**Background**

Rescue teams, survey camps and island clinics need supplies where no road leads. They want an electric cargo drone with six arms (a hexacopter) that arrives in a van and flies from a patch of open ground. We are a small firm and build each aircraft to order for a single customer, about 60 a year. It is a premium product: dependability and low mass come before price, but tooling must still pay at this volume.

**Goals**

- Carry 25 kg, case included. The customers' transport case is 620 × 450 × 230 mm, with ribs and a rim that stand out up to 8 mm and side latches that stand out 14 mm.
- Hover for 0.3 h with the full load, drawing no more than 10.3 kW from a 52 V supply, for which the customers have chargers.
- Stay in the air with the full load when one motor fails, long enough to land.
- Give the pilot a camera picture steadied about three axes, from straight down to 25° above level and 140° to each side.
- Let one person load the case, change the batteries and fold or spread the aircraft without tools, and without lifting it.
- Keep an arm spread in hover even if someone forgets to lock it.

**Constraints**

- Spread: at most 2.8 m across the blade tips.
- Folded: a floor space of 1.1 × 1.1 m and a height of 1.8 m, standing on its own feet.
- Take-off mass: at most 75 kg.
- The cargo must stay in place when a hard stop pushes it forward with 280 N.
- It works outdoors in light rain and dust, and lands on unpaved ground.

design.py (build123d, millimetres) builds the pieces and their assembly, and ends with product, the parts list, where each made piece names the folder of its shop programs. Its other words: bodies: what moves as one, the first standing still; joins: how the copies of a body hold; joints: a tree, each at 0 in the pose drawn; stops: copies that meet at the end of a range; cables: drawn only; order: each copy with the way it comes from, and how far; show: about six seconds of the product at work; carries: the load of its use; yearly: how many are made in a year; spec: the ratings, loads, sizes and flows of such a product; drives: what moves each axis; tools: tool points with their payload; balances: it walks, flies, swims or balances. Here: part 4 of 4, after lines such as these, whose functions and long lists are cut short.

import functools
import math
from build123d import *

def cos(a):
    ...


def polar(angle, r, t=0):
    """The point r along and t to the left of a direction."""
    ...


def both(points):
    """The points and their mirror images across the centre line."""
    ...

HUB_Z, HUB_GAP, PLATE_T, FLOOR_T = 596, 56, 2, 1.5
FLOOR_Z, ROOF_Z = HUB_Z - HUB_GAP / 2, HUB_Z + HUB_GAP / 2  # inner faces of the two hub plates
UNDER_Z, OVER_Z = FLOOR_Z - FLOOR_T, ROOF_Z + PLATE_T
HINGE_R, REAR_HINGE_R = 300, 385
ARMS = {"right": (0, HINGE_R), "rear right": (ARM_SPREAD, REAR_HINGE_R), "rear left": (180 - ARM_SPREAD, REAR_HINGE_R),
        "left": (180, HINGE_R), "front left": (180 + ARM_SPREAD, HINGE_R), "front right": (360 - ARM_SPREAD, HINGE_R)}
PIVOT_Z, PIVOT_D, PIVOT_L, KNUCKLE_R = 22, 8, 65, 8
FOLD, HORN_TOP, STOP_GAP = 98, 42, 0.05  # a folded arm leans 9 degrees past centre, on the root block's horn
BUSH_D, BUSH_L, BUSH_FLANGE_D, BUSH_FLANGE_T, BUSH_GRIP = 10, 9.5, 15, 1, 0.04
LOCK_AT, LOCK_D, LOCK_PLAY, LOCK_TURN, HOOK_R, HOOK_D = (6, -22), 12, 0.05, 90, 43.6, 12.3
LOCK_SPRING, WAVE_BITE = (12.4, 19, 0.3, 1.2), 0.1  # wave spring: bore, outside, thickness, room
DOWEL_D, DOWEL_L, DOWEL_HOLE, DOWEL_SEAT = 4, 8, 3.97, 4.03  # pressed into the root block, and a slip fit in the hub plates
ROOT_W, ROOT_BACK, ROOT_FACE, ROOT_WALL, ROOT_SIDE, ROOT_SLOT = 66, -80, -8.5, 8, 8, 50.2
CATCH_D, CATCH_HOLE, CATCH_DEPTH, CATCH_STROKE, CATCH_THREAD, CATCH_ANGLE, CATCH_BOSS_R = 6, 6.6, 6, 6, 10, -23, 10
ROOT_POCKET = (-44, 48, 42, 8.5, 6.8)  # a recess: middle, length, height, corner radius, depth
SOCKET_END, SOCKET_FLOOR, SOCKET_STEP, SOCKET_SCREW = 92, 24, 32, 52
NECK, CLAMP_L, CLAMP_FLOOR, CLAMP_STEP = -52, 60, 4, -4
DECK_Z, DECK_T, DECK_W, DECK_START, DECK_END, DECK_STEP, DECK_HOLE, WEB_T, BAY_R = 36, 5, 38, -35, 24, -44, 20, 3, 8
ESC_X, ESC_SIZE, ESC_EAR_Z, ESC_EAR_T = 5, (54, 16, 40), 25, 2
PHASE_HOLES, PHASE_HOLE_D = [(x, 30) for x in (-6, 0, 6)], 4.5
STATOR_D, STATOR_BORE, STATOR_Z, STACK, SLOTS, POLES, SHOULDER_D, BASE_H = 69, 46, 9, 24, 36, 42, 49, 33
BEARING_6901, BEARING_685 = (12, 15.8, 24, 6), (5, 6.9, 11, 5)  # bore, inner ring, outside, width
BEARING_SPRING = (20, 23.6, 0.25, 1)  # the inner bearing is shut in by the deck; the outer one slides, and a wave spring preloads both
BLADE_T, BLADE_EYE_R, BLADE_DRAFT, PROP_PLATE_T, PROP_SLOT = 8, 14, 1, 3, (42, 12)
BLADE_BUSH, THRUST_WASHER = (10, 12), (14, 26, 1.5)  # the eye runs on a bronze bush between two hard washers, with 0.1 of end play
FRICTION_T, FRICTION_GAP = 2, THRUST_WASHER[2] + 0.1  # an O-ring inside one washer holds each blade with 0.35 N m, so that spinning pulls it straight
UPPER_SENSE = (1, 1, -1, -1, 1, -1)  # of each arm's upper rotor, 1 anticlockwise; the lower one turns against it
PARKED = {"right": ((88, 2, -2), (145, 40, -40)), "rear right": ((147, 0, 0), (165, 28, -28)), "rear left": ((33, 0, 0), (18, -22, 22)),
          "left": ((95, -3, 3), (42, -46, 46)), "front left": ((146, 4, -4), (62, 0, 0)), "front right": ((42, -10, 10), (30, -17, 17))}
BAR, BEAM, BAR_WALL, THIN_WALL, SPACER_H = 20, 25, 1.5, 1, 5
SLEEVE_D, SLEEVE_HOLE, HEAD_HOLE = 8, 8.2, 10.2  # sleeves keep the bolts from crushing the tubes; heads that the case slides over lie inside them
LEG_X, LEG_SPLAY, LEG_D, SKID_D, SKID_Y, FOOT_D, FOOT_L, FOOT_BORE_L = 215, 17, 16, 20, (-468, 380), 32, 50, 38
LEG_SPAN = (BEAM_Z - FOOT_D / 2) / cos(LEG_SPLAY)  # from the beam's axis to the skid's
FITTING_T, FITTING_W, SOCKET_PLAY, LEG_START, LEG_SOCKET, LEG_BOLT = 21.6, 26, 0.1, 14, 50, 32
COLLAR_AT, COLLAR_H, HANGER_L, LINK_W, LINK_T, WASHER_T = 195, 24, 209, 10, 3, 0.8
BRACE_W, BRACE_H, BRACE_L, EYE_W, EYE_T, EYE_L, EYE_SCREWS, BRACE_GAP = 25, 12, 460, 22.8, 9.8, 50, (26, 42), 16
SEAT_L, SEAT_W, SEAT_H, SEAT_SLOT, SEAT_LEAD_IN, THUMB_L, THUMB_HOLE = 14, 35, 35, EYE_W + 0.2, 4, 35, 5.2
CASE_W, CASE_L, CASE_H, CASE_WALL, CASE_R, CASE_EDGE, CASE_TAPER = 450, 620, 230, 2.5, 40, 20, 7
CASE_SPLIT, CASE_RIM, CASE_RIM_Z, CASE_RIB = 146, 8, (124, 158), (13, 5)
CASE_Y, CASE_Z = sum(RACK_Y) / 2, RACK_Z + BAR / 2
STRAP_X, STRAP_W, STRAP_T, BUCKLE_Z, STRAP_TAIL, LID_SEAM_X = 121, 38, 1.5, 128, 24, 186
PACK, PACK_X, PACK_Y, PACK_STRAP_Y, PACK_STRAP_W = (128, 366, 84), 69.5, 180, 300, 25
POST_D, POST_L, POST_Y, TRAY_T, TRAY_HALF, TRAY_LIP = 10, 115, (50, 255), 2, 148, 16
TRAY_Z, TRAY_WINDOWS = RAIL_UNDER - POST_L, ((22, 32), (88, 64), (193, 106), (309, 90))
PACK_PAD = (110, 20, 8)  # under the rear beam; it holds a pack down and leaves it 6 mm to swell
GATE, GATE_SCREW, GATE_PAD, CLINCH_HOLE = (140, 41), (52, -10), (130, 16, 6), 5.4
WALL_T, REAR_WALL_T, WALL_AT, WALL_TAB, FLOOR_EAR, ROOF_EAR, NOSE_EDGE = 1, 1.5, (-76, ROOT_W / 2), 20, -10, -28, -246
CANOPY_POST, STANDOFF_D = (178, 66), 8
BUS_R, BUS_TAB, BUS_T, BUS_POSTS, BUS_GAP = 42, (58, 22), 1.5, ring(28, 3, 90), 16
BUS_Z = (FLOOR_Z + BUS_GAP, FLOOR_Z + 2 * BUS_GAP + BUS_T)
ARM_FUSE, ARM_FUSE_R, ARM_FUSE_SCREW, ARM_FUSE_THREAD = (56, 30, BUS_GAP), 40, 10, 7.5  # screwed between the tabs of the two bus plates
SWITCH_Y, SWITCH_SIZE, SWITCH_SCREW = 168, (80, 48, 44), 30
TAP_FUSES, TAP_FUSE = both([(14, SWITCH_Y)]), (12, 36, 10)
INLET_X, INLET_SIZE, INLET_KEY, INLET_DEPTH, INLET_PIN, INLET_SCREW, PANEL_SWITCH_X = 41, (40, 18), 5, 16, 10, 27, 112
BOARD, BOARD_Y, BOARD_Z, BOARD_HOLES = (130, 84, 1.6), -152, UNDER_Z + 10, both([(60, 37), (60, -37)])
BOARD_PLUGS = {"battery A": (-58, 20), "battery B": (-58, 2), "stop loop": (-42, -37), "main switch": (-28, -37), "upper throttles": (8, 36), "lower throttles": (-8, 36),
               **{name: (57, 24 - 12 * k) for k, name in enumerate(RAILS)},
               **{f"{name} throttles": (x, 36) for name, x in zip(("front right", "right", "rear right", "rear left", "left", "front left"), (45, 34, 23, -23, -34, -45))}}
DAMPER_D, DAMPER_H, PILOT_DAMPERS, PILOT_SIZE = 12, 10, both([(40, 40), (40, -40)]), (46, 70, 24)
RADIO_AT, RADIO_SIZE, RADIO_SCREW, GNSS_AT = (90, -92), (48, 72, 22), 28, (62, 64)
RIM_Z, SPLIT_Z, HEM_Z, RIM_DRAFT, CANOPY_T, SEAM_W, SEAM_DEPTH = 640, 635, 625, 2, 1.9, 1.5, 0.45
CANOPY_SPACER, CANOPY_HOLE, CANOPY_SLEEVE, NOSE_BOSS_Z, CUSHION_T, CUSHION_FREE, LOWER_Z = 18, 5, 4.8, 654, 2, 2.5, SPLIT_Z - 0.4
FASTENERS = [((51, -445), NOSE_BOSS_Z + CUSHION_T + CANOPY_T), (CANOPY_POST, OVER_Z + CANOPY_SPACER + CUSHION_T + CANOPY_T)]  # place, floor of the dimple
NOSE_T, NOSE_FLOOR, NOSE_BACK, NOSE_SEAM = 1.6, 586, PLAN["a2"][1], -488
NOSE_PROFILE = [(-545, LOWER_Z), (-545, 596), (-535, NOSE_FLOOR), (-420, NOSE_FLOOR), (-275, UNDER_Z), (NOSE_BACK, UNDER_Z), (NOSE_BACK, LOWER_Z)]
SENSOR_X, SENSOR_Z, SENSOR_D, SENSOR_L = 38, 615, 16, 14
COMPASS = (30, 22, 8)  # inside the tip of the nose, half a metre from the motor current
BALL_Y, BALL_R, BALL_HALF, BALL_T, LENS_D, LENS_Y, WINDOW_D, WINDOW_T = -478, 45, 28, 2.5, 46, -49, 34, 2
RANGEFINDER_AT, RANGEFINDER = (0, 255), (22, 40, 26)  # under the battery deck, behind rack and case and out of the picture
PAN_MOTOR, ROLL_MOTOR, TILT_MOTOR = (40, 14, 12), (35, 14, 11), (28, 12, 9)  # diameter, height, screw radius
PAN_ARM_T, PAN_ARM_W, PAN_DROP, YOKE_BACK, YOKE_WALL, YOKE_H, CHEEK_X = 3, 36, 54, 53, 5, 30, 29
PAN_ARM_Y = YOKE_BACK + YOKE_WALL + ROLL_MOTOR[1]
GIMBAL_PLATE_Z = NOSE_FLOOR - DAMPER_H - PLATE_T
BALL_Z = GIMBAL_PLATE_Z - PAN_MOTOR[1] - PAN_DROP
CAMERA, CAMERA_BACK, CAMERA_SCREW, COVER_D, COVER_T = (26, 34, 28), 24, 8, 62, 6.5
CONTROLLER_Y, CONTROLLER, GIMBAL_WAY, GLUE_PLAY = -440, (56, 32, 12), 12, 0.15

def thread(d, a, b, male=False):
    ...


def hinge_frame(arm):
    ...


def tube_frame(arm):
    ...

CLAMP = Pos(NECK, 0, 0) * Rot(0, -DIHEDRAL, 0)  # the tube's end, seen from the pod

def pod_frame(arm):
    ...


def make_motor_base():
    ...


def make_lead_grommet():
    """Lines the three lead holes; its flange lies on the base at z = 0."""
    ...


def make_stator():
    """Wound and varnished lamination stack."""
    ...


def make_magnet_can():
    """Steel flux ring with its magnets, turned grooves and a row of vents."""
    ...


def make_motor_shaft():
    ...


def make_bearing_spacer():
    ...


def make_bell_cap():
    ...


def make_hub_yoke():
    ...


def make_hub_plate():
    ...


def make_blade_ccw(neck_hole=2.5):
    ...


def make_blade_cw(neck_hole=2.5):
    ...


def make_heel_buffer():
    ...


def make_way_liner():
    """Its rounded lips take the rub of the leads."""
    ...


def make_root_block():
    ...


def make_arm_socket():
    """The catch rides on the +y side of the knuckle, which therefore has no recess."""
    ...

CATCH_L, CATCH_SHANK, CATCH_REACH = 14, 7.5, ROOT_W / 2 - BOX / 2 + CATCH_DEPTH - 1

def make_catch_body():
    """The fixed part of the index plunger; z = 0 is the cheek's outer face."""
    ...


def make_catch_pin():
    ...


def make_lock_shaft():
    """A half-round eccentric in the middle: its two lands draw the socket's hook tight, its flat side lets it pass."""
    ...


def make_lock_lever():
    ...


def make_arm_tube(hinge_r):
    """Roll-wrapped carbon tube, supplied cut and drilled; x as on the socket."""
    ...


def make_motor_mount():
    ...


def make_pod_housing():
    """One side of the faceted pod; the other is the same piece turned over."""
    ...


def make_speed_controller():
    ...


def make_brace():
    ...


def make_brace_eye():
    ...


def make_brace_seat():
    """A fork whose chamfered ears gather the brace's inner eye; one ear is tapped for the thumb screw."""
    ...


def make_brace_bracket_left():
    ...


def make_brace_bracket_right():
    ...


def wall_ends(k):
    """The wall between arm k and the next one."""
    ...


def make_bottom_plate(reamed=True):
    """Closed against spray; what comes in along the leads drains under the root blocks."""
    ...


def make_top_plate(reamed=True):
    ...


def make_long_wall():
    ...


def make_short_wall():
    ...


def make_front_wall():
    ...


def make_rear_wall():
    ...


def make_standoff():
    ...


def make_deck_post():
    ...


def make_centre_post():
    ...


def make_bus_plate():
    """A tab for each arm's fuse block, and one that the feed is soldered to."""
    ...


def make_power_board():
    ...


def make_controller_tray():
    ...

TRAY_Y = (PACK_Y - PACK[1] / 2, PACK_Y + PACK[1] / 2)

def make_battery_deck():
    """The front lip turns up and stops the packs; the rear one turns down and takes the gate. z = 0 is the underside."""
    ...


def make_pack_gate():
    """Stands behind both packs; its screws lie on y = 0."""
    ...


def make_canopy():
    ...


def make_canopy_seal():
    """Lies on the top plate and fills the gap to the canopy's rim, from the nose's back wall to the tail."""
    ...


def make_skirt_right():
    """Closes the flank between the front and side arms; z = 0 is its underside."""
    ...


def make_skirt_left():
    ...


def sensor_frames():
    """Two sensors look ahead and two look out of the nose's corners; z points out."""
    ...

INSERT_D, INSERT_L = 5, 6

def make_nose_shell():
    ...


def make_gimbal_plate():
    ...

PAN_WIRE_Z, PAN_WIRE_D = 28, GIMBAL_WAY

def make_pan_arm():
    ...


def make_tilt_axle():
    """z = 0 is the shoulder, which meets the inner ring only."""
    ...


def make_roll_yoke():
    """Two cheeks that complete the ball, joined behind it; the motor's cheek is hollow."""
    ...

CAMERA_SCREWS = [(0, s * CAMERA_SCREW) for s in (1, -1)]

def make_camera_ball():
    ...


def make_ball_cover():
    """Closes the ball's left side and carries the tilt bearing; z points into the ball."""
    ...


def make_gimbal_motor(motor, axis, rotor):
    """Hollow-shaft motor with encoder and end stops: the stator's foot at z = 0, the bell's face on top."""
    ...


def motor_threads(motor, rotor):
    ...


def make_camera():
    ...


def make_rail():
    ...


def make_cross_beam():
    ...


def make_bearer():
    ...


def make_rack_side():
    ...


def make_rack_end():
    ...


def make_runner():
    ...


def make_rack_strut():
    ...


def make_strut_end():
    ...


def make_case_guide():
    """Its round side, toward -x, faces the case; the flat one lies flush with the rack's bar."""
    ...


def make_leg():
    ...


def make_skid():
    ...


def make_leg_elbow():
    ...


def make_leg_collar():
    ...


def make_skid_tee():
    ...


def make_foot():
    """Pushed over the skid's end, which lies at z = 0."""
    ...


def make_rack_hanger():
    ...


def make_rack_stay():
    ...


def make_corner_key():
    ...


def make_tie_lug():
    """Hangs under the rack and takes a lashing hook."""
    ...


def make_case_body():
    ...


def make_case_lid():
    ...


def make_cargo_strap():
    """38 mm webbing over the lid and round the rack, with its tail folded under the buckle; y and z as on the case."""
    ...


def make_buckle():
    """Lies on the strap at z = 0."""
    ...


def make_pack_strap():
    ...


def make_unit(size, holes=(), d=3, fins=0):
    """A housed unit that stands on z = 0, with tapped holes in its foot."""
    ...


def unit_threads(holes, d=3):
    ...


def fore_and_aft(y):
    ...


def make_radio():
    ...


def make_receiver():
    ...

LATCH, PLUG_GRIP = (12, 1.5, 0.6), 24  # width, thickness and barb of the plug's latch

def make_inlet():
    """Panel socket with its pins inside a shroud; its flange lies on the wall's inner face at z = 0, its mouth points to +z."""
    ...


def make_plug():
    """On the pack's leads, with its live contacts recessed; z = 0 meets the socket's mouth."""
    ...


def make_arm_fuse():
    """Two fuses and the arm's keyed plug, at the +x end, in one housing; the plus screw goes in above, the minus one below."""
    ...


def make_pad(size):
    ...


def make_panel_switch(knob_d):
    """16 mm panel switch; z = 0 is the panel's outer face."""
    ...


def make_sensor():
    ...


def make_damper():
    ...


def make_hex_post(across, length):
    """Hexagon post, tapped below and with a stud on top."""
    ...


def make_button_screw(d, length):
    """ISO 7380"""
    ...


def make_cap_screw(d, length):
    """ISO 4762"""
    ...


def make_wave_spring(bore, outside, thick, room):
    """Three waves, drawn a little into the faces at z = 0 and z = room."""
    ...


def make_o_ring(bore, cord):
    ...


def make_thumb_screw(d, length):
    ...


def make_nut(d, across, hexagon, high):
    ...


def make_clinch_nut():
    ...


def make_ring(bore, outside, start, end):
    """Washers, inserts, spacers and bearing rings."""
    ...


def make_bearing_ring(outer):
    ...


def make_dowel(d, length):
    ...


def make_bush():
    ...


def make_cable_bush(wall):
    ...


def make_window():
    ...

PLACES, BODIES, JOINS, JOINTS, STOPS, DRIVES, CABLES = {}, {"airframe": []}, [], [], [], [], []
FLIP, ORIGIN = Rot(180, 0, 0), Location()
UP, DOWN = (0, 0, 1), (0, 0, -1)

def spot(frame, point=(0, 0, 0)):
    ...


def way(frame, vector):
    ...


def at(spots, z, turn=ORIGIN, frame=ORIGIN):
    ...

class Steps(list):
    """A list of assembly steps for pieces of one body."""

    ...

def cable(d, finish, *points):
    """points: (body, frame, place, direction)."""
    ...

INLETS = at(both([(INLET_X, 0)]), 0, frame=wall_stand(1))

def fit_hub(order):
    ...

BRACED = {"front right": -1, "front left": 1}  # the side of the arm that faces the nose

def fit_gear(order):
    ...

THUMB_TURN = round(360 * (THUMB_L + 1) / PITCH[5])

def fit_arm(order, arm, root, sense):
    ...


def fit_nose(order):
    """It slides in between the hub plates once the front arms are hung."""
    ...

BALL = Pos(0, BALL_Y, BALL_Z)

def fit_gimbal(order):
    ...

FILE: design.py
def fit_canopy(order):
    for frame in at(both([CANOPY_POST]), OVER_Z + CANOPY_SPACER, FLIP):
        order.put("Canopy post", frame, DOWN, 12)
    floors = [Pos(x, y, floor) for place, floor in FASTENERS for x, y in both([place])]
    order.row("Rubber washer", [frame * Pos(0, 0, -CANOPY_T - CUSHION_T) for frame in floors], 10)
    order.put("Canopy", ORIGIN, UP, 160)
    order.row("Canopy sleeve", floors, 40)
    order.screws("M4x10", floors)


CASE = Pos(0, CASE_Y, CASE_Z)
REAR_FACE = wall_ends(1)[0][1] + REAR_WALL_T / 2


def fit_load(order):
    for x, _ in both([(PACK_X, 0)]):
        order.put("Battery pack", Pos(x, PACK_Y, TRAY_Z), (0, 1, 0), PACK[1] + 20)
        order.append({"put": [order.place("Pack strap", Pos(x, PACK_STRAP_Y, TRAY_Z))], "in_place": "tied"})
    gate, lip = Steps(), Pos(0, TRAY_Y[1] + 2 * TRAY_T, TRAY_Z - TRAY_T + GATE_SCREW[1]) * Rot(-90, 0, 180)
    sheet = gate.put("Pack gate", lip)
    gate.put("Gate pad", lip * Pos(0, GATE[1] - TRAY_LIP / 2 - GATE_PAD[1] / 2 - 2, 0) * FLIP, UP, 10, join=(sheet, "glue"))
    order.group("gate", gate, (0, 1, 0), 20)
    order.row("Gate screw", at(both([(GATE_SCREW[0], 0)]), TRAY_T, frame=lip), 14)
    for k, frame in enumerate(INLETS):
        order.put("Battery plug", frame * Pos(0, 0, INLET_DEPTH), UP, 30, join=(f"Battery socket-{k + 1}", "snap"))
    case = [order.place("Case body", CASE), order.place("Case lid", CASE)]
    order.step(case, (0, -1, 0), CASE_L + 200)
    for x, _ in both([(STRAP_X, 0)]):
        strap = order.place("Cargo strap", CASE * Pos(x, 0, 0))
        order.append({"put": [strap], "in_place": "tied"})
        order.put("Buckle", CASE * Pos(x, -CASE_L / 2 - CASE_RIM - STRAP_T, BUCKLE_Z) * Rot(90, 0, 0), UP, 15, join=(strap, "clamp"))
        JOINS.extend([strap, name, "tie"] for name in (case[1], "Rack end-1", "Rack end-2"))
    JOINS.extend([f"Pack strap-{k + 1}", name, "tie"] for k in range(2) for name in (f"Battery pack-{k + 1}", "Battery deck-1"))


ORDER = Steps()
ROOTS = fit_hub(ORDER)
fit_gear(ORDER)
for name, sense in zip(ARMS, UPPER_SENSE):
    fit_arm(ORDER, name, ROOTS[name], sense)
fit_nose(ORDER)
fit_gimbal(ORDER)
fit_canopy(ORDER)
fit_load(ORDER)

# ---- Wiring
# Motor rail, 52 V (59 V full), 200 A in hover and up to 560 A in bursts: each pack (own BMS, thermistor and 300 A fuse) > keyed, latching plug and socket, both with plus at -x
#   > main switch with soft start, whose current sensor reports to the flight controller > upper bus plate; the minus leads go straight to the lower bus plate. Leads of 25 mm2.
# Twelve speed controllers, 80 A: each has its own 60 A fuse in the arm's fuse block, a red and black 12 AWG pair, and three phase leads to its motor (45 A peak).
#   Each has its own throttle line from the flight controller: one lead for the upper and one for the lower rotors to the power board, one lead an arm from there
#   to the first controller, and a jumper on to the second. An arm's five leads run in one braided sleeve, which is left out
# Power board: two feeds of 52 V, each through a 5 A fuse from ahead of the main switch and a diode. Five converters, each with its own fuse, give 12 V 1 A:
#   avionics A and B, either of which runs the flight controller with its two satellite receivers, compass and four obstacle sensors; radio 1; radio 2; and the camera's,
#   for the gimbal controller, which feeds camera and rangefinder.
# Gimbal controller: a phase lead and an encoder lead to each of the pan, roll and tilt motors, one through the hollow shafts to the camera, a video lead to each radio
#   and a data lead to the flight controller.
# Stop circuit: avionics A and B, each through a diode > stop button > arming switch > control input of the main switch. Either one cuts all twelve motors and leaves the
#   avionics alive. They are for work on the ground; the pilot stops running rotors by radio, through the flight controller.
# The thin grey leads are sheathed and carry supply, return and data. The feeds are soldered to the bus plates, all else is plugged in; the small plugs are left out,
#   and so are the glued clips that hold the rangefinder's lead under the hub

AHEAD, ASTERN, OUT, IN = (0, -1, 0), (0, 1, 0), (1, 0, 0), (-1, 0, 0)
WIRE, LEAD, PLUG_H, LOOM_Z = 2.6, 1.2, 8, ROOF_Z - 8
SLACK_BOW = {"right": -54, "left": 54, "rear right": -62, "rear left": 62, "front right": 54, "front left": -54}  # a bow in each arm's leads pays out the 42 mm that folding takes
THROTTLE_BOW = {"right": 24, "left": 24, "rear": -58, "front": 28}


def loom(d, finish, start, first, *points, last):
    """A lead on the airframe that leaves and arrives in the given directions."""
    points = [start, *points]
    ways = [first, *[tuple((Vector(b) - Vector(a)).normalized() + (Vector(c) - Vector(b)).normalized()) for a, b, c in zip(points, points[1:], points[2:])], last]
    cable(d, finish, *[("airframe", ORIGIN, p, v) for p, v in zip(points, ways)])


def plug(name, aside=0):
    return (BOARD_PLUGS[name][0] + aside, BOARD_PLUGS[name][1] + BOARD_Y, BOARD_Z + BOARD[2] + PLUG_H)


def wire_arm(arm):
    angle, radius = ARMS[arm]
    body, root, tube, pod, radial = f"{arm} arm", hinge_frame(arm), tube_frame(arm), pod_frame(arm), Rot(0, 0, angle)
    run = lambda y, z: [("airframe", root, (ROOT_POCKET[0], y, z), OUT), ("airframe", root, (ROOT_FACE - ROOT_WALL, y, z), OUT), (body, tube, (SOCKET_FLOOR - 8, y, z), OUT),
                        (body, tube, (SOCKET_END, y, z), OUT), (body, pod * CLAMP, (-CLAMP_L, y, z), OUT)]
    outlet, inlet = ARM_FUSE_R + ARM_FUSE[0], ESC_X - ESC_SIZE[0] / 2
    for s in (1, -1):
        for finish, z in (("black", -WIRE), ("red", WIRE)):
            cable(4.5, finish, ("airframe", radial, (outlet, s * WIRE, (sum(BUS_Z) + BUS_T) / 2 + z), OUT),
                  ("airframe", radial, ((outlet + radius + ROOT_POCKET[0]) / 2 - 6, SLACK_BOW[arm] + s * WIRE, HUB_Z + z), OUT), *run(s * WIRE, z),
                  (body, pod * CLAMP, (CLAMP_FLOOR + 8, s * 5.5, z), OUT), (body, pod, (inlet, s * 5.5, z + 2), OUT))
    start, meet = plug(f"{arm} throttles"), Vector(*polar(angle, radius - 125, math.copysign(1, cos(angle)) * THROTTLE_BOW[arm.split()[0]]), LOOM_Z - 2)
    course = Vector(meet.X - start[0], meet.Y - start[1]).normalized()
    cable(2.5, "grey", ("airframe", ORIGIN, start, UP), ("airframe", ORIGIN, tuple(Vector(*start[:2], LOOM_Z) + course * 28), tuple(course)),
          ("airframe", ORIGIN, tuple(meet), tuple(course + Vector(polar(angle, 1)))), *run(0, 6), (body, pod * CLAMP, (CLAMP_FLOOR + 8, 5.5, 8), OUT), (body, pod, (inlet, 5.5, 10), OUT))
    end = ESC_X + ESC_SIZE[0] / 2
    cable(2.5, "grey", (body, pod, (end, 11, 0), OUT), (body, pod, (end + 11, 0, 0), AHEAD), (body, pod, (end, -11, 0), IN))
    for turn in (ORIGIN, FLIP):
        for x, y in PHASE_HOLES:
            cable(3, "black", (body, pod * turn, (x, WEB_T / 2 + ESC_SIZE[1], 10), ASTERN), (body, pod * turn, (x, y, 23), UP), (body, pod * turn, (x, y, DECK_Z + STATOR_Z - 3), UP))


def wire_hub():
    inside, plugs = REAR_FACE - REAR_WALL_T - 14, REAR_FACE - REAR_WALL_T + INLET_DEPTH + PLUG_GRIP
    near, far, roof = SWITCH_Y - SWITCH_SIZE[1] / 2, SWITCH_Y + SWITCH_SIZE[1] / 2, FLOOR_Z + SWITCH_SIZE[2]
    for s in (1, -1):
        for finish, pin in (("red", -INLET_PIN), ("black", INLET_PIN)):
            loom(9, finish, (s * PACK_X + pin, TRAY_Y[1], TRAY_Z + 60), ASTERN, (s * (PACK_X - 10) + pin, TRAY_Y[1] + 50, HUB_Z - 52), (s * INLET_X + pin, plugs, HUB_Z), last=AHEAD)
        loom(9, "red", (s * INLET_X - INLET_PIN, inside, HUB_Z), AHEAD, (s * 31, far, HUB_Z + 7), last=AHEAD)
        loom(9, "red", (s * 5, near, BUS_Z[1] + 1), AHEAD, (s * 5, BUS_TAB[0], BUS_Z[1] + 1), last=AHEAD)
        cable(9, "black", *[("airframe", ORIGIN, p, AHEAD) for p in ((s * INLET_X + INLET_PIN, inside, HUB_Z), (s * 47, far + 6, 581), (s * 47, near, 581), (s * 5, BUS_TAB[0], BUS_Z[0] + 1))])
    for (x, y), name, aside in zip(TAP_FUSES, ("battery B", "battery A"), (-6, 0)):
        z, lane = roof + TAP_FUSE[2] / 2, -58 + aside
        loom(3, "red", (x, far, roof - 14), ASTERN, (x, far + 16, z - 9), (x, y + TAP_FUSE[1] / 2, z), last=AHEAD)
        loom(3, "red", (x, y - TAP_FUSE[1] / 2, z), AHEAD, (x - 14, near - 18 + aside, z), (lane, 70, 614), (lane, -50, 614), (lane, plug(name)[1] + 16, 611), plug(name, -1.5), last=DOWN)
        loom(3, "black", (*polar(270 + aside, BUS_R), BUS_Z[0] + 1), (-0.6, -1, 0), (-20 + aside / 2, -68, 592), (-44, plug(name)[1] + 22, 606), plug(name, 1.5), last=DOWN)
    loom(3, "grey", plug("main switch"), UP, (-32, -170, 610), (-40, -110, 618), (-46, 50, 618), (-28, near, 608), last=ASTERN)
    back = REAR_FACE - 26
    for s in (1, -1):
        loom(2, "red", plug("stop loop", 2 * s), UP, (-42 + 6 * s, -168, 612), (s * 56 - 14, -30, 614), (s * 76, 100, 616), (s * 114, 210, 602), (s * (PANEL_SWITCH_X + 3), back, HUB_Z), last=ASTERN)
    loom(2, "red", (3 - PANEL_SWITCH_X, back, HUB_Z), AHEAD, (-88, 222, 606), (0, 222, 616), (88, 222, 606), (PANEL_SWITCH_X - 3, back, HUB_Z), last=ASTERN)

    pilot_z, front = OVER_Z + DAMPER_H + PLATE_T + 12, -PILOT_SIZE[1] / 2
    for name, x in (("avionics A", 16), ("avionics B", 11), ("upper throttles", 6), ("lower throttles", 1)):
        loom(3, "grey", plug(name), UP, (plug(name)[0] * 0.8, plug(name)[1], OVER_Z - 2), (x, -85, pilot_z - 3), (x, front, pilot_z - 6), last=ASTERN)
    loom(3, "grey", (22, near, 609), AHEAD, (12, 80, OVER_Z), (2, 56, pilot_z - 3), (0, -front, pilot_z - 2), last=AHEAD)
    board = NOSE_FLOOR + NOSE_T + CONTROLLER[2] / 2

    def to_nose(x):
        """Over the seal and the nose's back wall."""
        return [(x, NOSE_BACK, pilot_z - 2), (x, -380, SENSOR_Z + 8)]

    for name, s in (("radio 1", 1), ("radio 2", -1)):
        face = RADIO_AT[1] - RADIO_SIZE[1] / 2
        loom(3, "grey", plug(name), UP, (16 + s * 28, -166, OVER_Z - 4 * (s < 0)), (s * 66, -162, OVER_Z + 14), (s * (RADIO_AT[0] + 5), face, OVER_Z + 10), last=ASTERN)
        loom(3, "grey", (s * (RADIO_AT[0] - 10), face, OVER_Z + 14), AHEAD, (s * 56, -185, pilot_z), *to_nose(s * 24), (s * 20, CONTROLLER_Y + CONTROLLER[1] / 2, board), last=AHEAD)
        loom(3, "grey", (s * (RADIO_AT[0] - RADIO_SIZE[0] / 2), -75, OVER_Z + 10), (-s, 0, 0), (s * 36, -66, pilot_z), (s * 19, front, pilot_z + 7), last=ASTERN)
        loom(3, "grey", (s * (GNSS_AT[0] - 25), GNSS_AT[1], OVER_Z + HUB_GAP + 5), (-s, 0, 0), (s * 14, GNSS_AT[1] - 2, pilot_z + 18), (s * 10, -front, pilot_z), last=AHEAD)
    for k, frame in enumerate(sensor_frames()):
        x = math.copysign(12 + 4 * (k % 2), frame.position.X)
        loom(2, "grey", (x * 0.7, front, pilot_z + 3), AHEAD, *to_nose(x), (x * 2, -485, SENSOR_Z), spot(frame, (0, 0, -SENSOR_L)), last=way(frame, UP))
    loom(2, "grey", (0, front, pilot_z + 3), AHEAD, *to_nose(0), (0, NOSE_PROFILE[0][0] + NOSE_T + COMPASS[2], SENSOR_Z), last=AHEAD)
    loom(3, "grey", plug("camera"), UP, (44, -172, OVER_Z + 4), *to_nose(6), (6, CONTROLLER_Y + CONTROLLER[1] / 2, board), last=AHEAD)
    loom(2, "grey", (-4, front, pilot_z + 3), AHEAD, *to_nose(-6), (-6, CONTROLLER_Y + CONTROLLER[1] / 2, board), last=AHEAD)
    lip, plate = CONTROLLER_Y - CONTROLLER[1] / 2, GIMBAL_PLATE_Z + PLATE_T
    loom(1.5, "grey", (8, lip, board + 3), AHEAD, (0, BALL_Y + 4, board + 1), (6, BALL_Y, NOSE_FLOOR), (18, BALL_Y + 2, plate + 5), (18, BALL_Y + 32, plate + 4),
         (6, -390, UNDER_Z + 4), (0, -320, UNDER_Z - 6), (0, -240, UNDER_Z - 9), (0, 200, UNDER_Z - 9), (0, 240, UNDER_Z - 10),  # back under the hub
         (0, PACK_STRAP_Y - 10, 520), (0, PACK_STRAP_Y, 470), (0, PACK_STRAP_Y, 440),  # down between the packs and through the straps' slot
         (0, RANGEFINDER_AT[1] + RANGEFINDER[1] / 2, TRAY_Z - TRAY_T - RANGEFINDER[2] / 2), last=AHEAD)
    for s in (1, -1):
        loom(LEAD, "grey", (s * 5.5, lip, board + 3), AHEAD, (s * 4.6, BALL_Y + 4, board - 2), (s * 4.3, BALL_Y, GIMBAL_PLATE_Z), last=DOWN)


def wire_gimbal():
    low, lip = PAN_DROP - PAN_ARM_T - 3.5, (CONTROLLER_Y - CONTROLLER[1] / 2 - BALL_Y, NOSE_FLOOR + NOSE_T + CONTROLLER[2] - 3 - BALL_Z)
    behind_arm = PAN_ARM_Y + PAN_ARM_T + 7

    def down(x):
        return [("airframe", BALL, (x, *lip), AHEAD), ("airframe", BALL, (x, 0, NOSE_FLOOR - BALL_Z - 2), DOWN), ("pan", BALL, (x, 0, low + 6), DOWN), ("pan", BALL, (x, 6, low), ASTERN),
                ("pan", BALL, (x, 30, low), ASTERN)]

    def through_roll(x):
        return [("pan", BALL, (x, PAN_ARM_Y, PAN_WIRE_Z), ASTERN), ("pan", BALL, (x, behind_arm + 3, PAN_WIRE_Z / 2), DOWN), ("pan", BALL, (x, PAN_ARM_Y, 0), AHEAD),
                ("roll", BALL, (x, YOKE_BACK + 2, 0), AHEAD), ("roll", BALL, (x + 6, YOKE_BACK - 4, 0), OUT), ("roll", BALL, (CHEEK_X - 6, YOKE_BACK - 5, x), OUT),
                ("roll", BALL, (CHEEK_X + 5, 34, x), AHEAD), ("roll", BALL, (CHEEK_X + 5.5, 20, x), AHEAD), ("roll", BALL, (CHEEK_X + 9, 7, 2 * x), AHEAD)]

    for s in (1, -1):
        cable(LEAD, "grey", *down(2.6 * s), ("pan", BALL, (2.6 * s, PAN_ARM_Y - 3.5, ROLL_MOTOR[0] / 2), DOWN))
        cable(LEAD, "grey", *down(1.3 * s), *through_roll(1.3 * s), ("roll", BALL, (CHEEK_X, 0, 3 * s), IN))
    cable(LEAD, "grey", *down(0), *through_roll(0), ("roll", BALL, (CHEEK_X + 2, 0, 0), IN), ("tilt", BALL, (CAMERA[0] / 2, 0, 0), IN))


for name in ARMS:
    wire_arm(name)
wire_hub()
wire_gimbal()

# ---- Pieces

BLACK, CARBON, STEEL = "#17181a anodised", "#26282b plastic", "stainless steel"
AL, AL_HARD, AL_SHEET = "aluminium 6061-T6", "aluminium 7075-T6", "aluminium 5052-H32"
MADE = {
    **dict.fromkeys(["Bottom plate", "Top plate", "Lock lever", "Root block", "Hub yoke"], (AL_HARD, BLACK)),
    **dict.fromkeys(["Long wall", "Short wall", "Front wall", "Rear wall", "Skirt right", "Skirt left", "Battery deck", "Pack gate", "Controller tray", "Gimbal plate", "Pan arm", "Brace bracket left", "Brace bracket right"], (AL_SHEET, BLACK)),
    **dict.fromkeys(["Standoff", "Deck post", "Centre post", "Rail", "Cross beam", "Skid tee", "Leg collar", "Leg elbow", "Brace seat", "Brace eye", "Rack end", "Rack side", "Corner key", "Tie lug",
                     "Bearer", "Runner", "Rack strut", "Strut end", "Rack hanger", "Rack stay", "Motor base", "Ball cover"], (AL, BLACK)),
    **dict.fromkeys(["Arm socket", "Motor mount", "Brace"], (AL, "#333538 anodised")),
    "Canopy": ("ASA", "#4a4c50 plastic"), "Canopy seal": ("foam", "black rubber"),
    "Nose shell": ("PA12", "#2b2d31 plastic"), "Pod housing": ("PA6-GF30", "#2b2d31 plastic"),
    **dict.fromkeys(["Roll yoke", "Camera ball", "Case guide"], ("PA12", "#141416 plastic")),
    **dict.fromkeys(["Blade CCW", "Blade CW"], ("PA6-GF30", "#48484b plastic")),
    "Hub plate": (AL_HARD, "#45464a anodised"), "Upper bell cap": (AL, "#b5211c anodised"), "Lower bell cap": (AL, BLACK), "Motor shaft": ("stainless steel 420", STEEL), "Bearing spacer": (AL_HARD, "aluminium"),
    "Lock shaft": ("stainless steel 17-4PH", STEEL),  # condition H1025, 35 HRC, yield 1,000 MPa
    "Tilt axle": ("stainless steel 303", STEEL), "Bus plate": ("copper", "tin"), "Power board": ("FR4", "green plastic"), "Foot": ("rubber EPDM", "black rubber")}


def unit(name, grams, finish="black plastic", material="plastic", **more):
    return {"bought": name, "grams": grams, "finish": finish, "material": material, **more}


def post_threads(length):
    return [thread(4, (0, 0, 0), (0, 0, 9)), thread(4, (0, 0, length), (0, 0, length + 8), True)]


MOTOR_KIT = "frameless outrunner motor 6924, 36 slots 42 magnets, 110 rpm/V, 52 V 45 A"
CASE_NAME = "injection-moulded transport case 620 x 450 x 230 with gasket, hinges and latches"
CATCH_NAME = "index plunger M10 x 1 with hardened pin 6, stroke 6, spring 15 N"
HEADS = {"Cap": "ISO4762", "Button": "ISO7380"}
BOUGHT = {
    **{name: {"bought": f"{HEADS[name.split()[0]]} {name.split()[-1]}", "finish": STEEL} for name in PLACES if " screw M" in name},
    **{name: {"bought": f"ISO10511 {name.split()[-1]}", "finish": "blackened steel"} for name in PLACES if name.startswith("Lock nut")},
    **dict.fromkeys(["Bearing outer ring", "Bearing inner ring"], {"bought": "BEARING 6901"}),
    **dict.fromkeys(["Tilt bearing outer ring", "Tilt bearing inner ring"], {"bought": "BEARING 685"}),
    "Washer M4": {"bought": "ISO7089 M4"}, "Clinch nut": {"bought": "CLINCH M4"},
    "Pivot pin": {"bought": f"ISO2338 {PIVOT_D}x{PIVOT_L}"}, "Dowel": {"bought": f"ISO2338 {DOWEL_D}x{DOWEL_L}"},
    "Insert M4": {"bought": "INSERT M4x6"}, "Board spacer": {"bought": "STANDOFF M3x10"},
    "Lever washer": unit("large washer ISO 7093 4.3 x 12 x 1", 1, STEEL, STEEL),
    "Lock spring": unit("wave spring washer 12.4 x 19 x 0.3, 1.7 high when free, 100 N at 1.3", 0.4, STEEL, "spring steel", flexible=True),
    "Bearing spring": unit("wave spring washer 20 x 23.6 x 0.25, 2.2 high when free, 25 N at 1", 0.25, STEEL, "spring steel", flexible=True),
    "Catch body": unit(CATCH_NAME, 10, "blackened steel", "steel", threads=[thread(CATCH_THREAD, (0, 0, 0), (0, 0, -CATCH_SHANK), True)]), "Catch pin": unit(CATCH_NAME, 9, material="steel"),
    "Blade bush": unit("PTFE-lined bronze bush 10 x 12 x 8", 2, "bronze", "bronze"),
    "Thrust washer": unit("polymer thrust washer 14 x 26 x 1.5", 0.8, material="acetal"),
    "Switch nut": unit("panel nut M16 x 1", 2.7, "brass", "brass", threads=[{"male": False, "d": 16, "pitch": 1, "from": [0, 0, 0], "to": [0, 0, 3]}]),
    "Hinge bush": unit("PTFE-lined bronze flanged bush 8 x 10 x 9.5", 3, "bronze", "bronze"),
    "Thumb screw": unit("knurled thumb screw M5 x 35 with nylon locking patch", 15, "blackened steel", "steel", threads=[thread(5, (0, 0, 0), (0, 0, -THUMB_L), True)]),
    "Gate screw": unit("knurled thumb screw M4 x 8 with nylon locking patch", 9, "blackened steel", "steel", threads=[thread(4, (0, 0, 0), (0, 0, -8), True)]),
    "Canopy post": unit("hexagon spacer M4 x 18, male and female", 2.7, "aluminium", "aluminium", threads=post_threads(CANOPY_SPACER)),
    "Rubber washer": unit("EPDM sealing washer 4.8 x 8 x 2.5", 0.1, "black rubber", "rubber EPDM"),
    "Friction ring": {"bought": f"ORING {BLADE_BUSH[0]}x{FRICTION_T}"},
    "Heel buffer": unit("polyurethane rubber strip 5 x 5 x 38, 85 Shore A", 1.1, "black rubber", "rubber"),
    "Way liner": unit("rubber edging strip 8 x 2, 100 long", 1.7, "black rubber", "rubber"),
    "Pack pad": unit("self-adhesive foam strip 20 x 8 with PTFE facing, 110 long", 3, "black rubber", "foam"),
    "Gate pad": unit("self-adhesive foam strip 16 x 6, 130 long", 2, "black rubber", "foam"),
    "Canopy sleeve": unit(f"spacer sleeve 4.1 x {CANOPY_SLEEVE} x {CANOPY_T + CUSHION_T:g}", 0.2, "brass", "brass"),
    "Board fuse": unit("fuse 5 A 80 V in an in-line holder", 6),
    "Leg": unit(f"roll-wrapped carbon fibre tube 16 x 13, {LEG_SPAN - 2 * LEG_START:.0f} long", 54, "#17181a plastic", "carbon fibre"),

    "Skid": unit(f"roll-wrapped carbon fibre tube 20 x 17, {SKID_Y[1] - SKID_Y[0]} long", 115, "#17181a plastic", "carbon fibre"),
    "Lead grommet": unit("silicone grommet for three 3 mm leads", 0.2, "black rubber", "silicone"),
    **{name: unit(f"rubber cable grommet for a {GIMBAL_WAY} mm hole in {wall} mm sheet", 0.2, "black rubber", "rubber") for name, wall in (("Cable bush", PLATE_T), ("Long cable bush", PAN_ARM_T))},
    **{f"{name} sleeve": unit(f"aluminium spacer sleeve 5.3 x {SLEEVE_D} x {length:g}", round(0.076 * length, 1), "aluminium", "aluminium")
       for name, length in (("Rail", BAR - BAR_WALL), ("Beam", BEAM - BAR_WALL), ("Rack", BAR - THIN_WALL))},
    "Spacer": unit("aluminium spacer 5.3 x 12 x 5", 1.2, BLACK, "aluminium"),
    "Brace spacer": unit("aluminium spacer 4.3 x 10 x 3.9", 0.7, BLACK, "aluminium"),
    "Arm tube": unit("roll-wrapped carbon fibre tube 40 x 36, 528 long", 195, CARBON, "carbon fibre"),
    "Rear arm tube": unit("roll-wrapped carbon fibre tube 40 x 36, 443 long", 164, CARBON, "carbon fibre"),
    "Stator": unit(MOTOR_KIT, 250, "copper", "electrical steel and copper"), "Magnet can": unit(MOTOR_KIT, 124, "#0e0e10 paint", "steel"),
    "Speed controller": unit("potted sensorless speed controller 14S 80 A with isolated throttle input and plug-in leads", 70),
    "Battery pack": unit("lithium battery pack 14S 52 V 40 Ah with BMS protection, thermistor and 300 A fuse", 7000, "#1c1d20 plastic"),  # a soft pack of semi-solid cells of 350 Wh/kg: 5.9 kg of cells
    "Pack strap": unit("cam strap, 25 mm webbing", 30, "black fabric", "fabric"),
    "Battery socket": unit("keyed anti-spark panel socket, 2 shrouded pins 300 A", 40, threads=[thread(3, (x, 0, 0), (x, 0, -6)) for x, _ in both([(INLET_SCREW, 0)])]),
    "Battery plug": unit("keyed anti-spark plug with latch, 2 recessed contacts 300 A", 35),
    "Arm fuse block": unit("fuse block with two 60 A 70 V fuses and a keyed 4-pole plug", 35,
                           threads=[thread(4, (ARM_FUSE_SCREW, 0, z), (ARM_FUSE_SCREW, 0, abs(z - ARM_FUSE_THREAD))) for z in (0, ARM_FUSE[2])]),
    "Main switch": unit("solid-state main switch 600 A 100 V with soft start and current sensor, control 12 V 2 W", 400, threads=unit_threads(both([(SWITCH_SCREW, 0)]), 4)),
    **{name: unit(kind, 25, finish, threads=[{"male": True, "d": 16, "pitch": 1, "from": [0, 0, 0], "to": [0, 0, -26]}])
       for name, kind, finish in (("Stop button", "latching stop button 16 mm, normally closed, 3 A", "red plastic"), ("Arming switch", "arming switch 16 mm, 3 A", "black plastic"))},
    "Insulator": unit("insulating post M4 x 16, male and female", 6, "red plastic", threads=post_threads(BUS_GAP)),
    "Damper": unit("rubber bobbin mount 12 x 10, M3 both ends", 3, "black rubber", "steel and rubber", threads=[thread(3, (0, 0, 0), (0, 0, 4.6)), thread(3, (0, 0, DAMPER_H), (0, 0, DAMPER_H - 4.6))]),
    "Flight controller": unit("flight controller with twelve throttle outputs, three IMUs and barometer, two supply inputs, 12 V 3 W", 75, "orange plastic"),
    "Radio": unit("fan-cooled telemetry and video radio, 12 V 6 W", 95, threads=unit_threads(fore_and_aft(RADIO_SCREW))),
    "Satellite receiver": unit("GNSS receiver, 5 V 0.5 W", 35, "white plastic", threads=[thread(4, (0, 0, 0), (0, 0, -8), True)]),
    "Compass": unit("three-axis compass module, 5 V 0.1 W", 8),
    "Obstacle sensor": unit("obstacle sensor with lens, 5 V 0.3 W", 8, "#0b0b0d plastic"),
    "Rangefinder": unit("laser rangefinder, 5 V 0.6 W", 25, threads=unit_threads(fore_and_aft(14))),
    "Gimbal controller": unit("three-axis gimbal controller with video encoder, 12 V 8 W", 25),
    "Camera": unit("block camera with inertial sensor, 12 V 3 W", 70, threads=[thread(2.5, (x, CAMERA_BACK, z), (x, CAMERA_BACK - 5, z)) for x, z in CAMERA_SCREWS]),
    "Window": unit("glass window 34 x 2", 5, "clear", "glass"),
    **{f"{name} {half}": unit(f"hollow-shaft gimbal motor {size[0]} x {size[1]} with encoder and end stops, 12 V", grams, "#141416 paint", "aluminium", threads=motor_threads(size, half == "rotor"))
       for name, size, grams in (("Pan", PAN_MOTOR, 35), ("Roll", ROLL_MOTOR, 25), ("Tilt", TILT_MOTOR, 15)) for half in ("stator", "rotor")},
    "Case body": unit(CASE_NAME, 1770, "#45452a plastic", "PP"), "Case lid": unit(CASE_NAME, 1580, "#45452a plastic", "PP"),
    "Cargo strap": unit("cargo strap, 38 mm polyester webbing", 85, "black fabric", "fabric"),
    "Buckle": unit("cam buckle clip for 38 mm webbing", 50, "#c9b79c paint", "steel")}


def copies(piece, shape):
    return [place * shape for place in PLACES[piece]]


if __name__ == "__main__":
    assembly = Compound(children=[
        *copies("Bottom plate", make_bottom_plate()),  # Bottom plate
        *copies("Root block", make_root_block()),  # Root block
        *copies("Standoff", make_standoff()),  # Standoff
        *copies("Bus plate", make_bus_plate()),  # Bus plate
        *copies("Power board", make_power_board()),  # Power board
        *copies("Long wall", make_long_wall()),  # Long wall
        *copies("Short wall", make_short_wall()),  # Short wall
        *copies("Front wall", make_front_wall()),  # Front wall
        *copies("Rear wall", make_rear_wall()),  # Rear wall
        *copies("Nose shell", make_nose_shell()),  # Nose shell
        *copies("Skirt right", make_skirt_right()),  # Skirt right
        *copies("Skirt left", make_skirt_left()),  # Skirt left
        *copies("Rail", make_rail()),  # Rail
        *copies("Deck post", make_deck_post()),  # Deck post
        *copies("Centre post", make_centre_post()),  # Centre post
        *copies("Cross beam", make_cross_beam()),  # Cross beam
        *copies("Battery deck", make_battery_deck()),  # Battery deck
        *copies("Pack gate", make_pack_gate()),  # Pack gate
        *copies("Top plate", make_top_plate()),  # Top plate
        *copies("Controller tray", make_controller_tray()),  # Controller tray
        *copies("Skid tee", make_skid_tee()),  # Skid tee
        *copies("Leg collar", make_leg_collar()),  # Leg collar
        *copies("Leg elbow", make_leg_elbow()),  # Leg elbow
        *copies("Foot", make_foot()),  # Foot
        *copies("Brace seat", make_brace_seat()),  # Brace seat
        *copies("Rack end", make_rack_end()),  # Rack end
        *copies("Rack side", make_rack_side()),  # Rack side
        *copies("Corner key", make_corner_key()),  # Corner key
        *copies("Tie lug", make_tie_lug()),  # Tie lug
        *copies("Bearer", make_bearer()),  # Bearer
        *copies("Runner", make_runner()),  # Runner
        *copies("Case guide", make_case_guide()),  # Case guide
        *copies("Rack strut", make_rack_strut()),  # Rack strut
        *copies("Strut end", make_strut_end()),  # Strut end
        *copies("Rack hanger", make_rack_hanger()),  # Rack hanger
        *copies("Rack stay", make_rack_stay()),  # Rack stay
        *copies("Arm socket", make_arm_socket()),  # Arm socket
        *copies("Motor mount", make_motor_mount()),  # Motor mount
        *copies("Motor base", make_motor_base()),  # Motor base
        *copies("Bearing spacer", make_bearing_spacer()),  # Bearing spacer
        *copies("Motor shaft", make_motor_shaft()),  # Motor shaft
        *copies("Pod housing", make_pod_housing()),  # Pod housing
        *copies("Lock shaft", make_lock_shaft()),  # Lock shaft
        *copies("Lock lever", make_lock_lever()),  # Lock lever
        *copies("Upper bell cap", make_bell_cap()),  # Upper bell cap
        *copies("Hub yoke", make_hub_yoke()),  # Hub yoke
        *copies("Blade CCW", make_blade_ccw()),  # Blade CCW
        *copies("Hub plate", make_hub_plate()),  # Hub plate
        *copies("Lower bell cap", make_bell_cap()),  # Lower bell cap
        *copies("Blade CW", make_blade_cw()),  # Blade CW
        *copies("Brace", make_brace()),  # Brace
        *copies("Brace eye", make_brace_eye()),  # Brace eye
        *copies("Brace bracket left", make_brace_bracket_left()),  # Brace bracket left
        *copies("Brace bracket right", make_brace_bracket_right()),  # Brace bracket right
        *copies("Pan arm", make_pan_arm()),  # Pan arm
        *copies("Roll yoke", make_roll_yoke()),  # Roll yoke
        *copies("Camera ball", make_camera_ball()),  # Camera ball
        *copies("Ball cover", make_ball_cover()),  # Ball cover
        *copies("Tilt axle", make_tilt_axle()),  # Tilt axle
        *copies("Gimbal plate", make_gimbal_plate()),  # Gimbal plate
        *copies("Canopy", make_canopy()),  # Canopy
        *copies("Canopy seal", make_canopy_seal()),  # Canopy seal
        *copies("Board spacer", make_ring(3, 4.2, 0, BOARD_Z - UNDER_Z)),  # Board spacer
        *copies("Heel buffer", make_heel_buffer()),  # Heel buffer
        *copies("Way liner", make_way_liner()),  # Way liner
        *copies("Insulator", make_hex_post(12, BUS_GAP)),  # Insulator
        *copies("Lock nut M4", make_nut(4, 7, 3.2, 5)),  # Lock nut M4
        *copies("Main switch", make_unit(SWITCH_SIZE, both([(SWITCH_SCREW, 0)]), 4)),  # Main switch
        *copies("Board fuse", make_unit(TAP_FUSE)),  # Board fuse
        *copies("Arm fuse block", make_arm_fuse()),  # Arm fuse block
        *copies("Battery socket", make_inlet()),  # Battery socket
        *copies("Stop button", make_panel_switch(24)),  # Stop button
        *copies("Arming switch", make_panel_switch(14)),  # Arming switch
        *copies("Switch nut", make_nut(16, 19, 3, 3)),  # Switch nut
        *copies("Insert M4", make_ring(4, INSERT_D, -INSERT_L, 0)),  # Insert M4
        *copies("Obstacle sensor", make_sensor()),  # Obstacle sensor
        *copies("Compass", make_unit(COMPASS)),  # Compass
        *copies("Gimbal controller", make_unit(CONTROLLER)),  # Gimbal controller
        *copies("Spacer", make_ring(5.3, 12, 0, SPACER_H)),  # Spacer
        *copies("Brace spacer", make_ring(4.3, 10, 0, SPACER_H + (EYE_T - BRACE_H) / 2)),  # Brace spacer
        *copies("Rail sleeve", make_ring(5.3, SLEEVE_D, BAR_WALL - BAR, 0)),  # Rail sleeve
        *copies("Beam sleeve", make_ring(5.3, SLEEVE_D, BAR_WALL - BEAM, 0)),  # Beam sleeve
        *copies("Lock nut M5", make_nut(5, 8, 4.7, 6.2)),  # Lock nut M5
        *copies("Damper", make_damper()),  # Damper
        *copies("Flight controller", make_unit(PILOT_SIZE)),  # Flight controller
        *copies("Radio", make_radio()),  # Radio
        *copies("Satellite receiver", make_receiver()),  # Satellite receiver
        *copies("Skid", make_skid()),  # Skid
        *copies("Leg", make_leg()),  # Leg
        *copies("Rack sleeve", make_ring(5.3, SLEEVE_D, THIN_WALL - BAR, 0)),  # Rack sleeve
        *copies("Washer M4", make_ring(4.3, 9, 0, WASHER_T)),  # Washer M4
        *copies("Arm tube", make_arm_tube(HINGE_R)),  # Arm tube
        *copies("Hinge bush", make_bush()),  # Hinge bush
        *copies("Speed controller", make_speed_controller()),  # Speed controller
        *copies("Lock nut M3", make_nut(3, 5.5, 2.4, 4)),  # Lock nut M3
        *copies("Bearing outer ring", make_bearing_ring(True)),  # Bearing outer ring
        *copies("Bearing inner ring", make_bearing_ring(False)),  # Bearing inner ring
        *copies("Lead grommet", make_lead_grommet()),  # Lead grommet
        *copies("Stator", make_stator()),  # Stator
        *copies("Pivot pin", make_dowel(PIVOT_D, PIVOT_L)),  # Pivot pin
        *copies("Dowel", make_dowel(DOWEL_D, DOWEL_L)),  # Dowel
        *copies("Lock spring", make_wave_spring(*LOCK_SPRING)),  # Lock spring
        *copies("Bearing spring", make_wave_spring(*BEARING_SPRING)),  # Bearing spring
        *copies("Catch body", make_catch_body()),  # Catch body
        *copies("Catch pin", make_catch_pin()),  # Catch pin
        *copies("Lever washer", make_ring(4.3, 12, 0, 1)),  # Lever washer
        *copies("Magnet can", make_magnet_can()),  # Magnet can
        *copies("Thrust washer", make_ring(*THRUST_WASHER[:2], 0, THRUST_WASHER[2])),  # Thrust washer
        *copies("Blade bush", make_ring(BLADE_BUSH[0], BLADE_BUSH[1] + 2 * BUSH_GRIP, 0.1 - BLADE_T / 2, BLADE_T / 2 - 0.1)),  # Blade bush
        *copies("Friction ring", make_o_ring(BLADE_BUSH[0], FRICTION_T)),  # Friction ring
        *copies("Rear arm tube", make_arm_tube(REAR_HINGE_R)),  # Rear arm tube
        *copies("Thumb screw", make_thumb_screw(5, THUMB_L)),  # Thumb screw
        *copies("Gate screw", make_thumb_screw(4, 8)),  # Gate screw
        *copies("Clinch nut", make_clinch_nut()),  # Clinch nut
        *copies("Pack pad", make_pad(PACK_PAD)),  # Pack pad
        *copies("Gate pad", make_pad(GATE_PAD)),  # Gate pad
        *copies("Cable bush", make_cable_bush(PLATE_T)),  # Cable bush
        *copies("Long cable bush", make_cable_bush(PAN_ARM_T)),  # Long cable bush
        *copies("Pan stator", make_gimbal_motor(PAN_MOTOR, "pan", False)),  # Pan stator
        *copies("Pan rotor", make_gimbal_motor(PAN_MOTOR, "pan", True)),  # Pan rotor
        *copies("Roll stator", make_gimbal_motor(ROLL_MOTOR, "roll", False)),  # Roll stator
        *copies("Roll rotor", make_gimbal_motor(ROLL_MOTOR, "roll", True)),  # Roll rotor
        *copies("Tilt stator", make_gimbal_motor(TILT_MOTOR, "tilt", False)),  # Tilt stator
        *copies("Tilt rotor", make_gimbal_motor(TILT_MOTOR, "tilt", True)),  # Tilt rotor
        *copies("Camera", make_camera()),  # Camera
        *copies("Window", make_window()),  # Window
        *copies("Tilt bearing outer ring", make_ring(BEARING_685[1] + 0.1, BEARING_685[2], 0, BEARING_685[3])),  # Tilt bearing outer ring
        *copies("Tilt bearing inner ring", make_ring(*BEARING_685[:2], 0, BEARING_685[3])),  # Tilt bearing inner ring
        *copies("Rangefinder", make_unit(RANGEFINDER, fore_and_aft(14))),  # Rangefinder
        *copies("Canopy post", make_hex_post(8, CANOPY_SPACER)),  # Canopy post
        *copies("Rubber washer", make_ring(CANOPY_SLEEVE, 8, 0, CUSHION_FREE)),  # Rubber washer
        *copies("Canopy sleeve", make_ring(4.1, CANOPY_SLEEVE, -CANOPY_T - CUSHION_T, 0)),  # Canopy sleeve
        *copies("Battery pack", make_unit(PACK)),  # Battery pack
        *copies("Pack strap", make_pack_strap()),  # Pack strap
        *copies("Battery plug", make_plug()),  # Battery plug
        *copies("Case body", make_case_body()),  # Case body
        *copies("Case lid", make_case_lid()),  # Case lid
        *copies("Cargo strap", make_cargo_strap()),  # Cargo strap
        *copies("Buckle", make_buckle()),  # Buckle
        *copies("Button screw M2.5x6", make_button_screw(2.5, 6)),  # Button screw M2.5x6
        *copies("Button screw M2.5x8", make_button_screw(2.5, 8)),  # Button screw M2.5x8
        *copies("Button screw M3x10", make_button_screw(3, 10)),  # Button screw M3x10
        *copies("Button screw M3x12", make_button_screw(3, 12)),  # Button screw M3x12
        *copies("Button screw M3x18", make_button_screw(3, 18)),  # Button screw M3x18
        *copies("Button screw M3x6", make_button_screw(3, 6)),  # Button screw M3x6
        *copies("Button screw M3x8", make_button_screw(3, 8)),  # Button screw M3x8
        *copies("Button screw M4x10", make_button_screw(4, 10)),  # Button screw M4x10
        *copies("Button screw M4x16", make_button_screw(4, 16)),  # Button screw M4x16
        *copies("Button screw M4x30", make_button_screw(4, 30)),  # Button screw M4x30
        *copies("Button screw M4x35", make_button_screw(4, 35)),  # Button screw M4x35
        *copies("Button screw M4x6", make_button_screw(4, 6)),  # Button screw M4x6
        *copies("Button screw M4x8", make_button_screw(4, 8)),  # Button screw M4x8
        *copies("Button screw M5x12", make_button_screw(5, 12)),  # Button screw M5x12
        *copies("Button screw M5x25", make_button_screw(5, 25)),  # Button screw M5x25
        *copies("Button screw M5x30", make_button_screw(5, 30)),  # Button screw M5x30
        *copies("Button screw M5x35", make_button_screw(5, 35)),  # Button screw M5x35
        *copies("Button screw M5x55", make_button_screw(5, 55)),  # Button screw M5x55
        *copies("Button screw M5x60", make_button_screw(5, 60)),  # Button screw M5x60
        *copies("Cap screw M2x3", make_cap_screw(2, 3)),  # Cap screw M2x3
        *copies("Cap screw M3x25", make_cap_screw(3, 25)),  # Cap screw M3x25
        *copies("Cap screw M4x10", make_cap_screw(4, 10)),  # Cap screw M4x10
        *copies("Cap screw M6x20", make_cap_screw(6, 20)),  # Cap screw M6x20
    ])

ROTORS = [f"{arm} {deck} rotor" for arm in ARMS for deck in ("upper", "lower")]
STRAIGHT = {f"{arm} {deck} rotor blade {k + 1}": -fold for arm in ARMS for deck, parked in zip(("upper", "lower"), PARKED[arm]) for k, fold in enumerate(parked[1:])}
ALONG_ARMS = {f"{arm} {deck} rotor": 2340 + s * (ARMS[arm][0] - parked[0]) % 180
              for arm, sense in zip(ARMS, UPPER_SENSE) for deck, s, parked in zip(("upper", "lower"), (sense, -sense), PARKED[arm])}

product = {
    "name": "Coaxial hexacopter cargo drone",
    "yearly": 60,
    "pieces": {**{name: {"folder": name.removeprefix("Upper ").removeprefix("Lower ").lower().replace(" ", "_"), "material": material, "finish": finish} for name, (material, finish) in MADE.items()}, **BOUGHT},
    "bodies": BODIES, "joins": JOINS, "joints": JOINTS, "stops": STOPS, "drives": DRIVES,
    "tools": [{"on": "Runner-1", "at": [0, CASE_Y, CASE_Z + CASE_H / 2], "payload_kg": 25}],
    "carries": [{"on": ["Runner-1", "Runner-2"], "newtons": 250}, {"on": ["Runner-1", "Runner-2"], "newtons": 280, "way": [0, -1, 0]}],
    "balances": True,
    "cables": CABLES,
    "order": ORDER,
    "show": [{"move": {**STRAIGHT, **dict.fromkeys(ROTORS, 180)}, "seconds": 0.8},
             {"move": {**dict.fromkeys(ROTORS, 1080), "pan": -85, "tilt": -30}, "seconds": 1.3, "steady": True},
             {"move": {**dict.fromkeys(ROTORS, 2160), "pan": 85, "roll": 25, "tilt": -80}, "seconds": 1.5, "steady": True},
             {"move": {**ALONG_ARMS, "pan": 0, "roll": 0, "tilt": 0}, "seconds": 0.9},
             {"move": {**{f"{arm} lock": LOCK_TURN for arm in ARMS}, **{f"{arm} catch": CATCH_STROKE for arm in ARMS}, **{f"{arm} brace screw": THUMB_TURN for arm in BRACED}}, "seconds": 0.6},
             {"move": {f"{arm} arm": FOLD for arm in ARMS}, "seconds": 1.3},
             {"move": {f"{arm} catch": 0 for arm in ARMS}, "seconds": 0.2}],
    "spec": {"grams": 38500, "volts": 52, "watts": 10300, "run_hours": 0.3, "loads": [{"on": "Motor mount-1", "newtons": 195, "way": [0, 0, 1]}]},
}
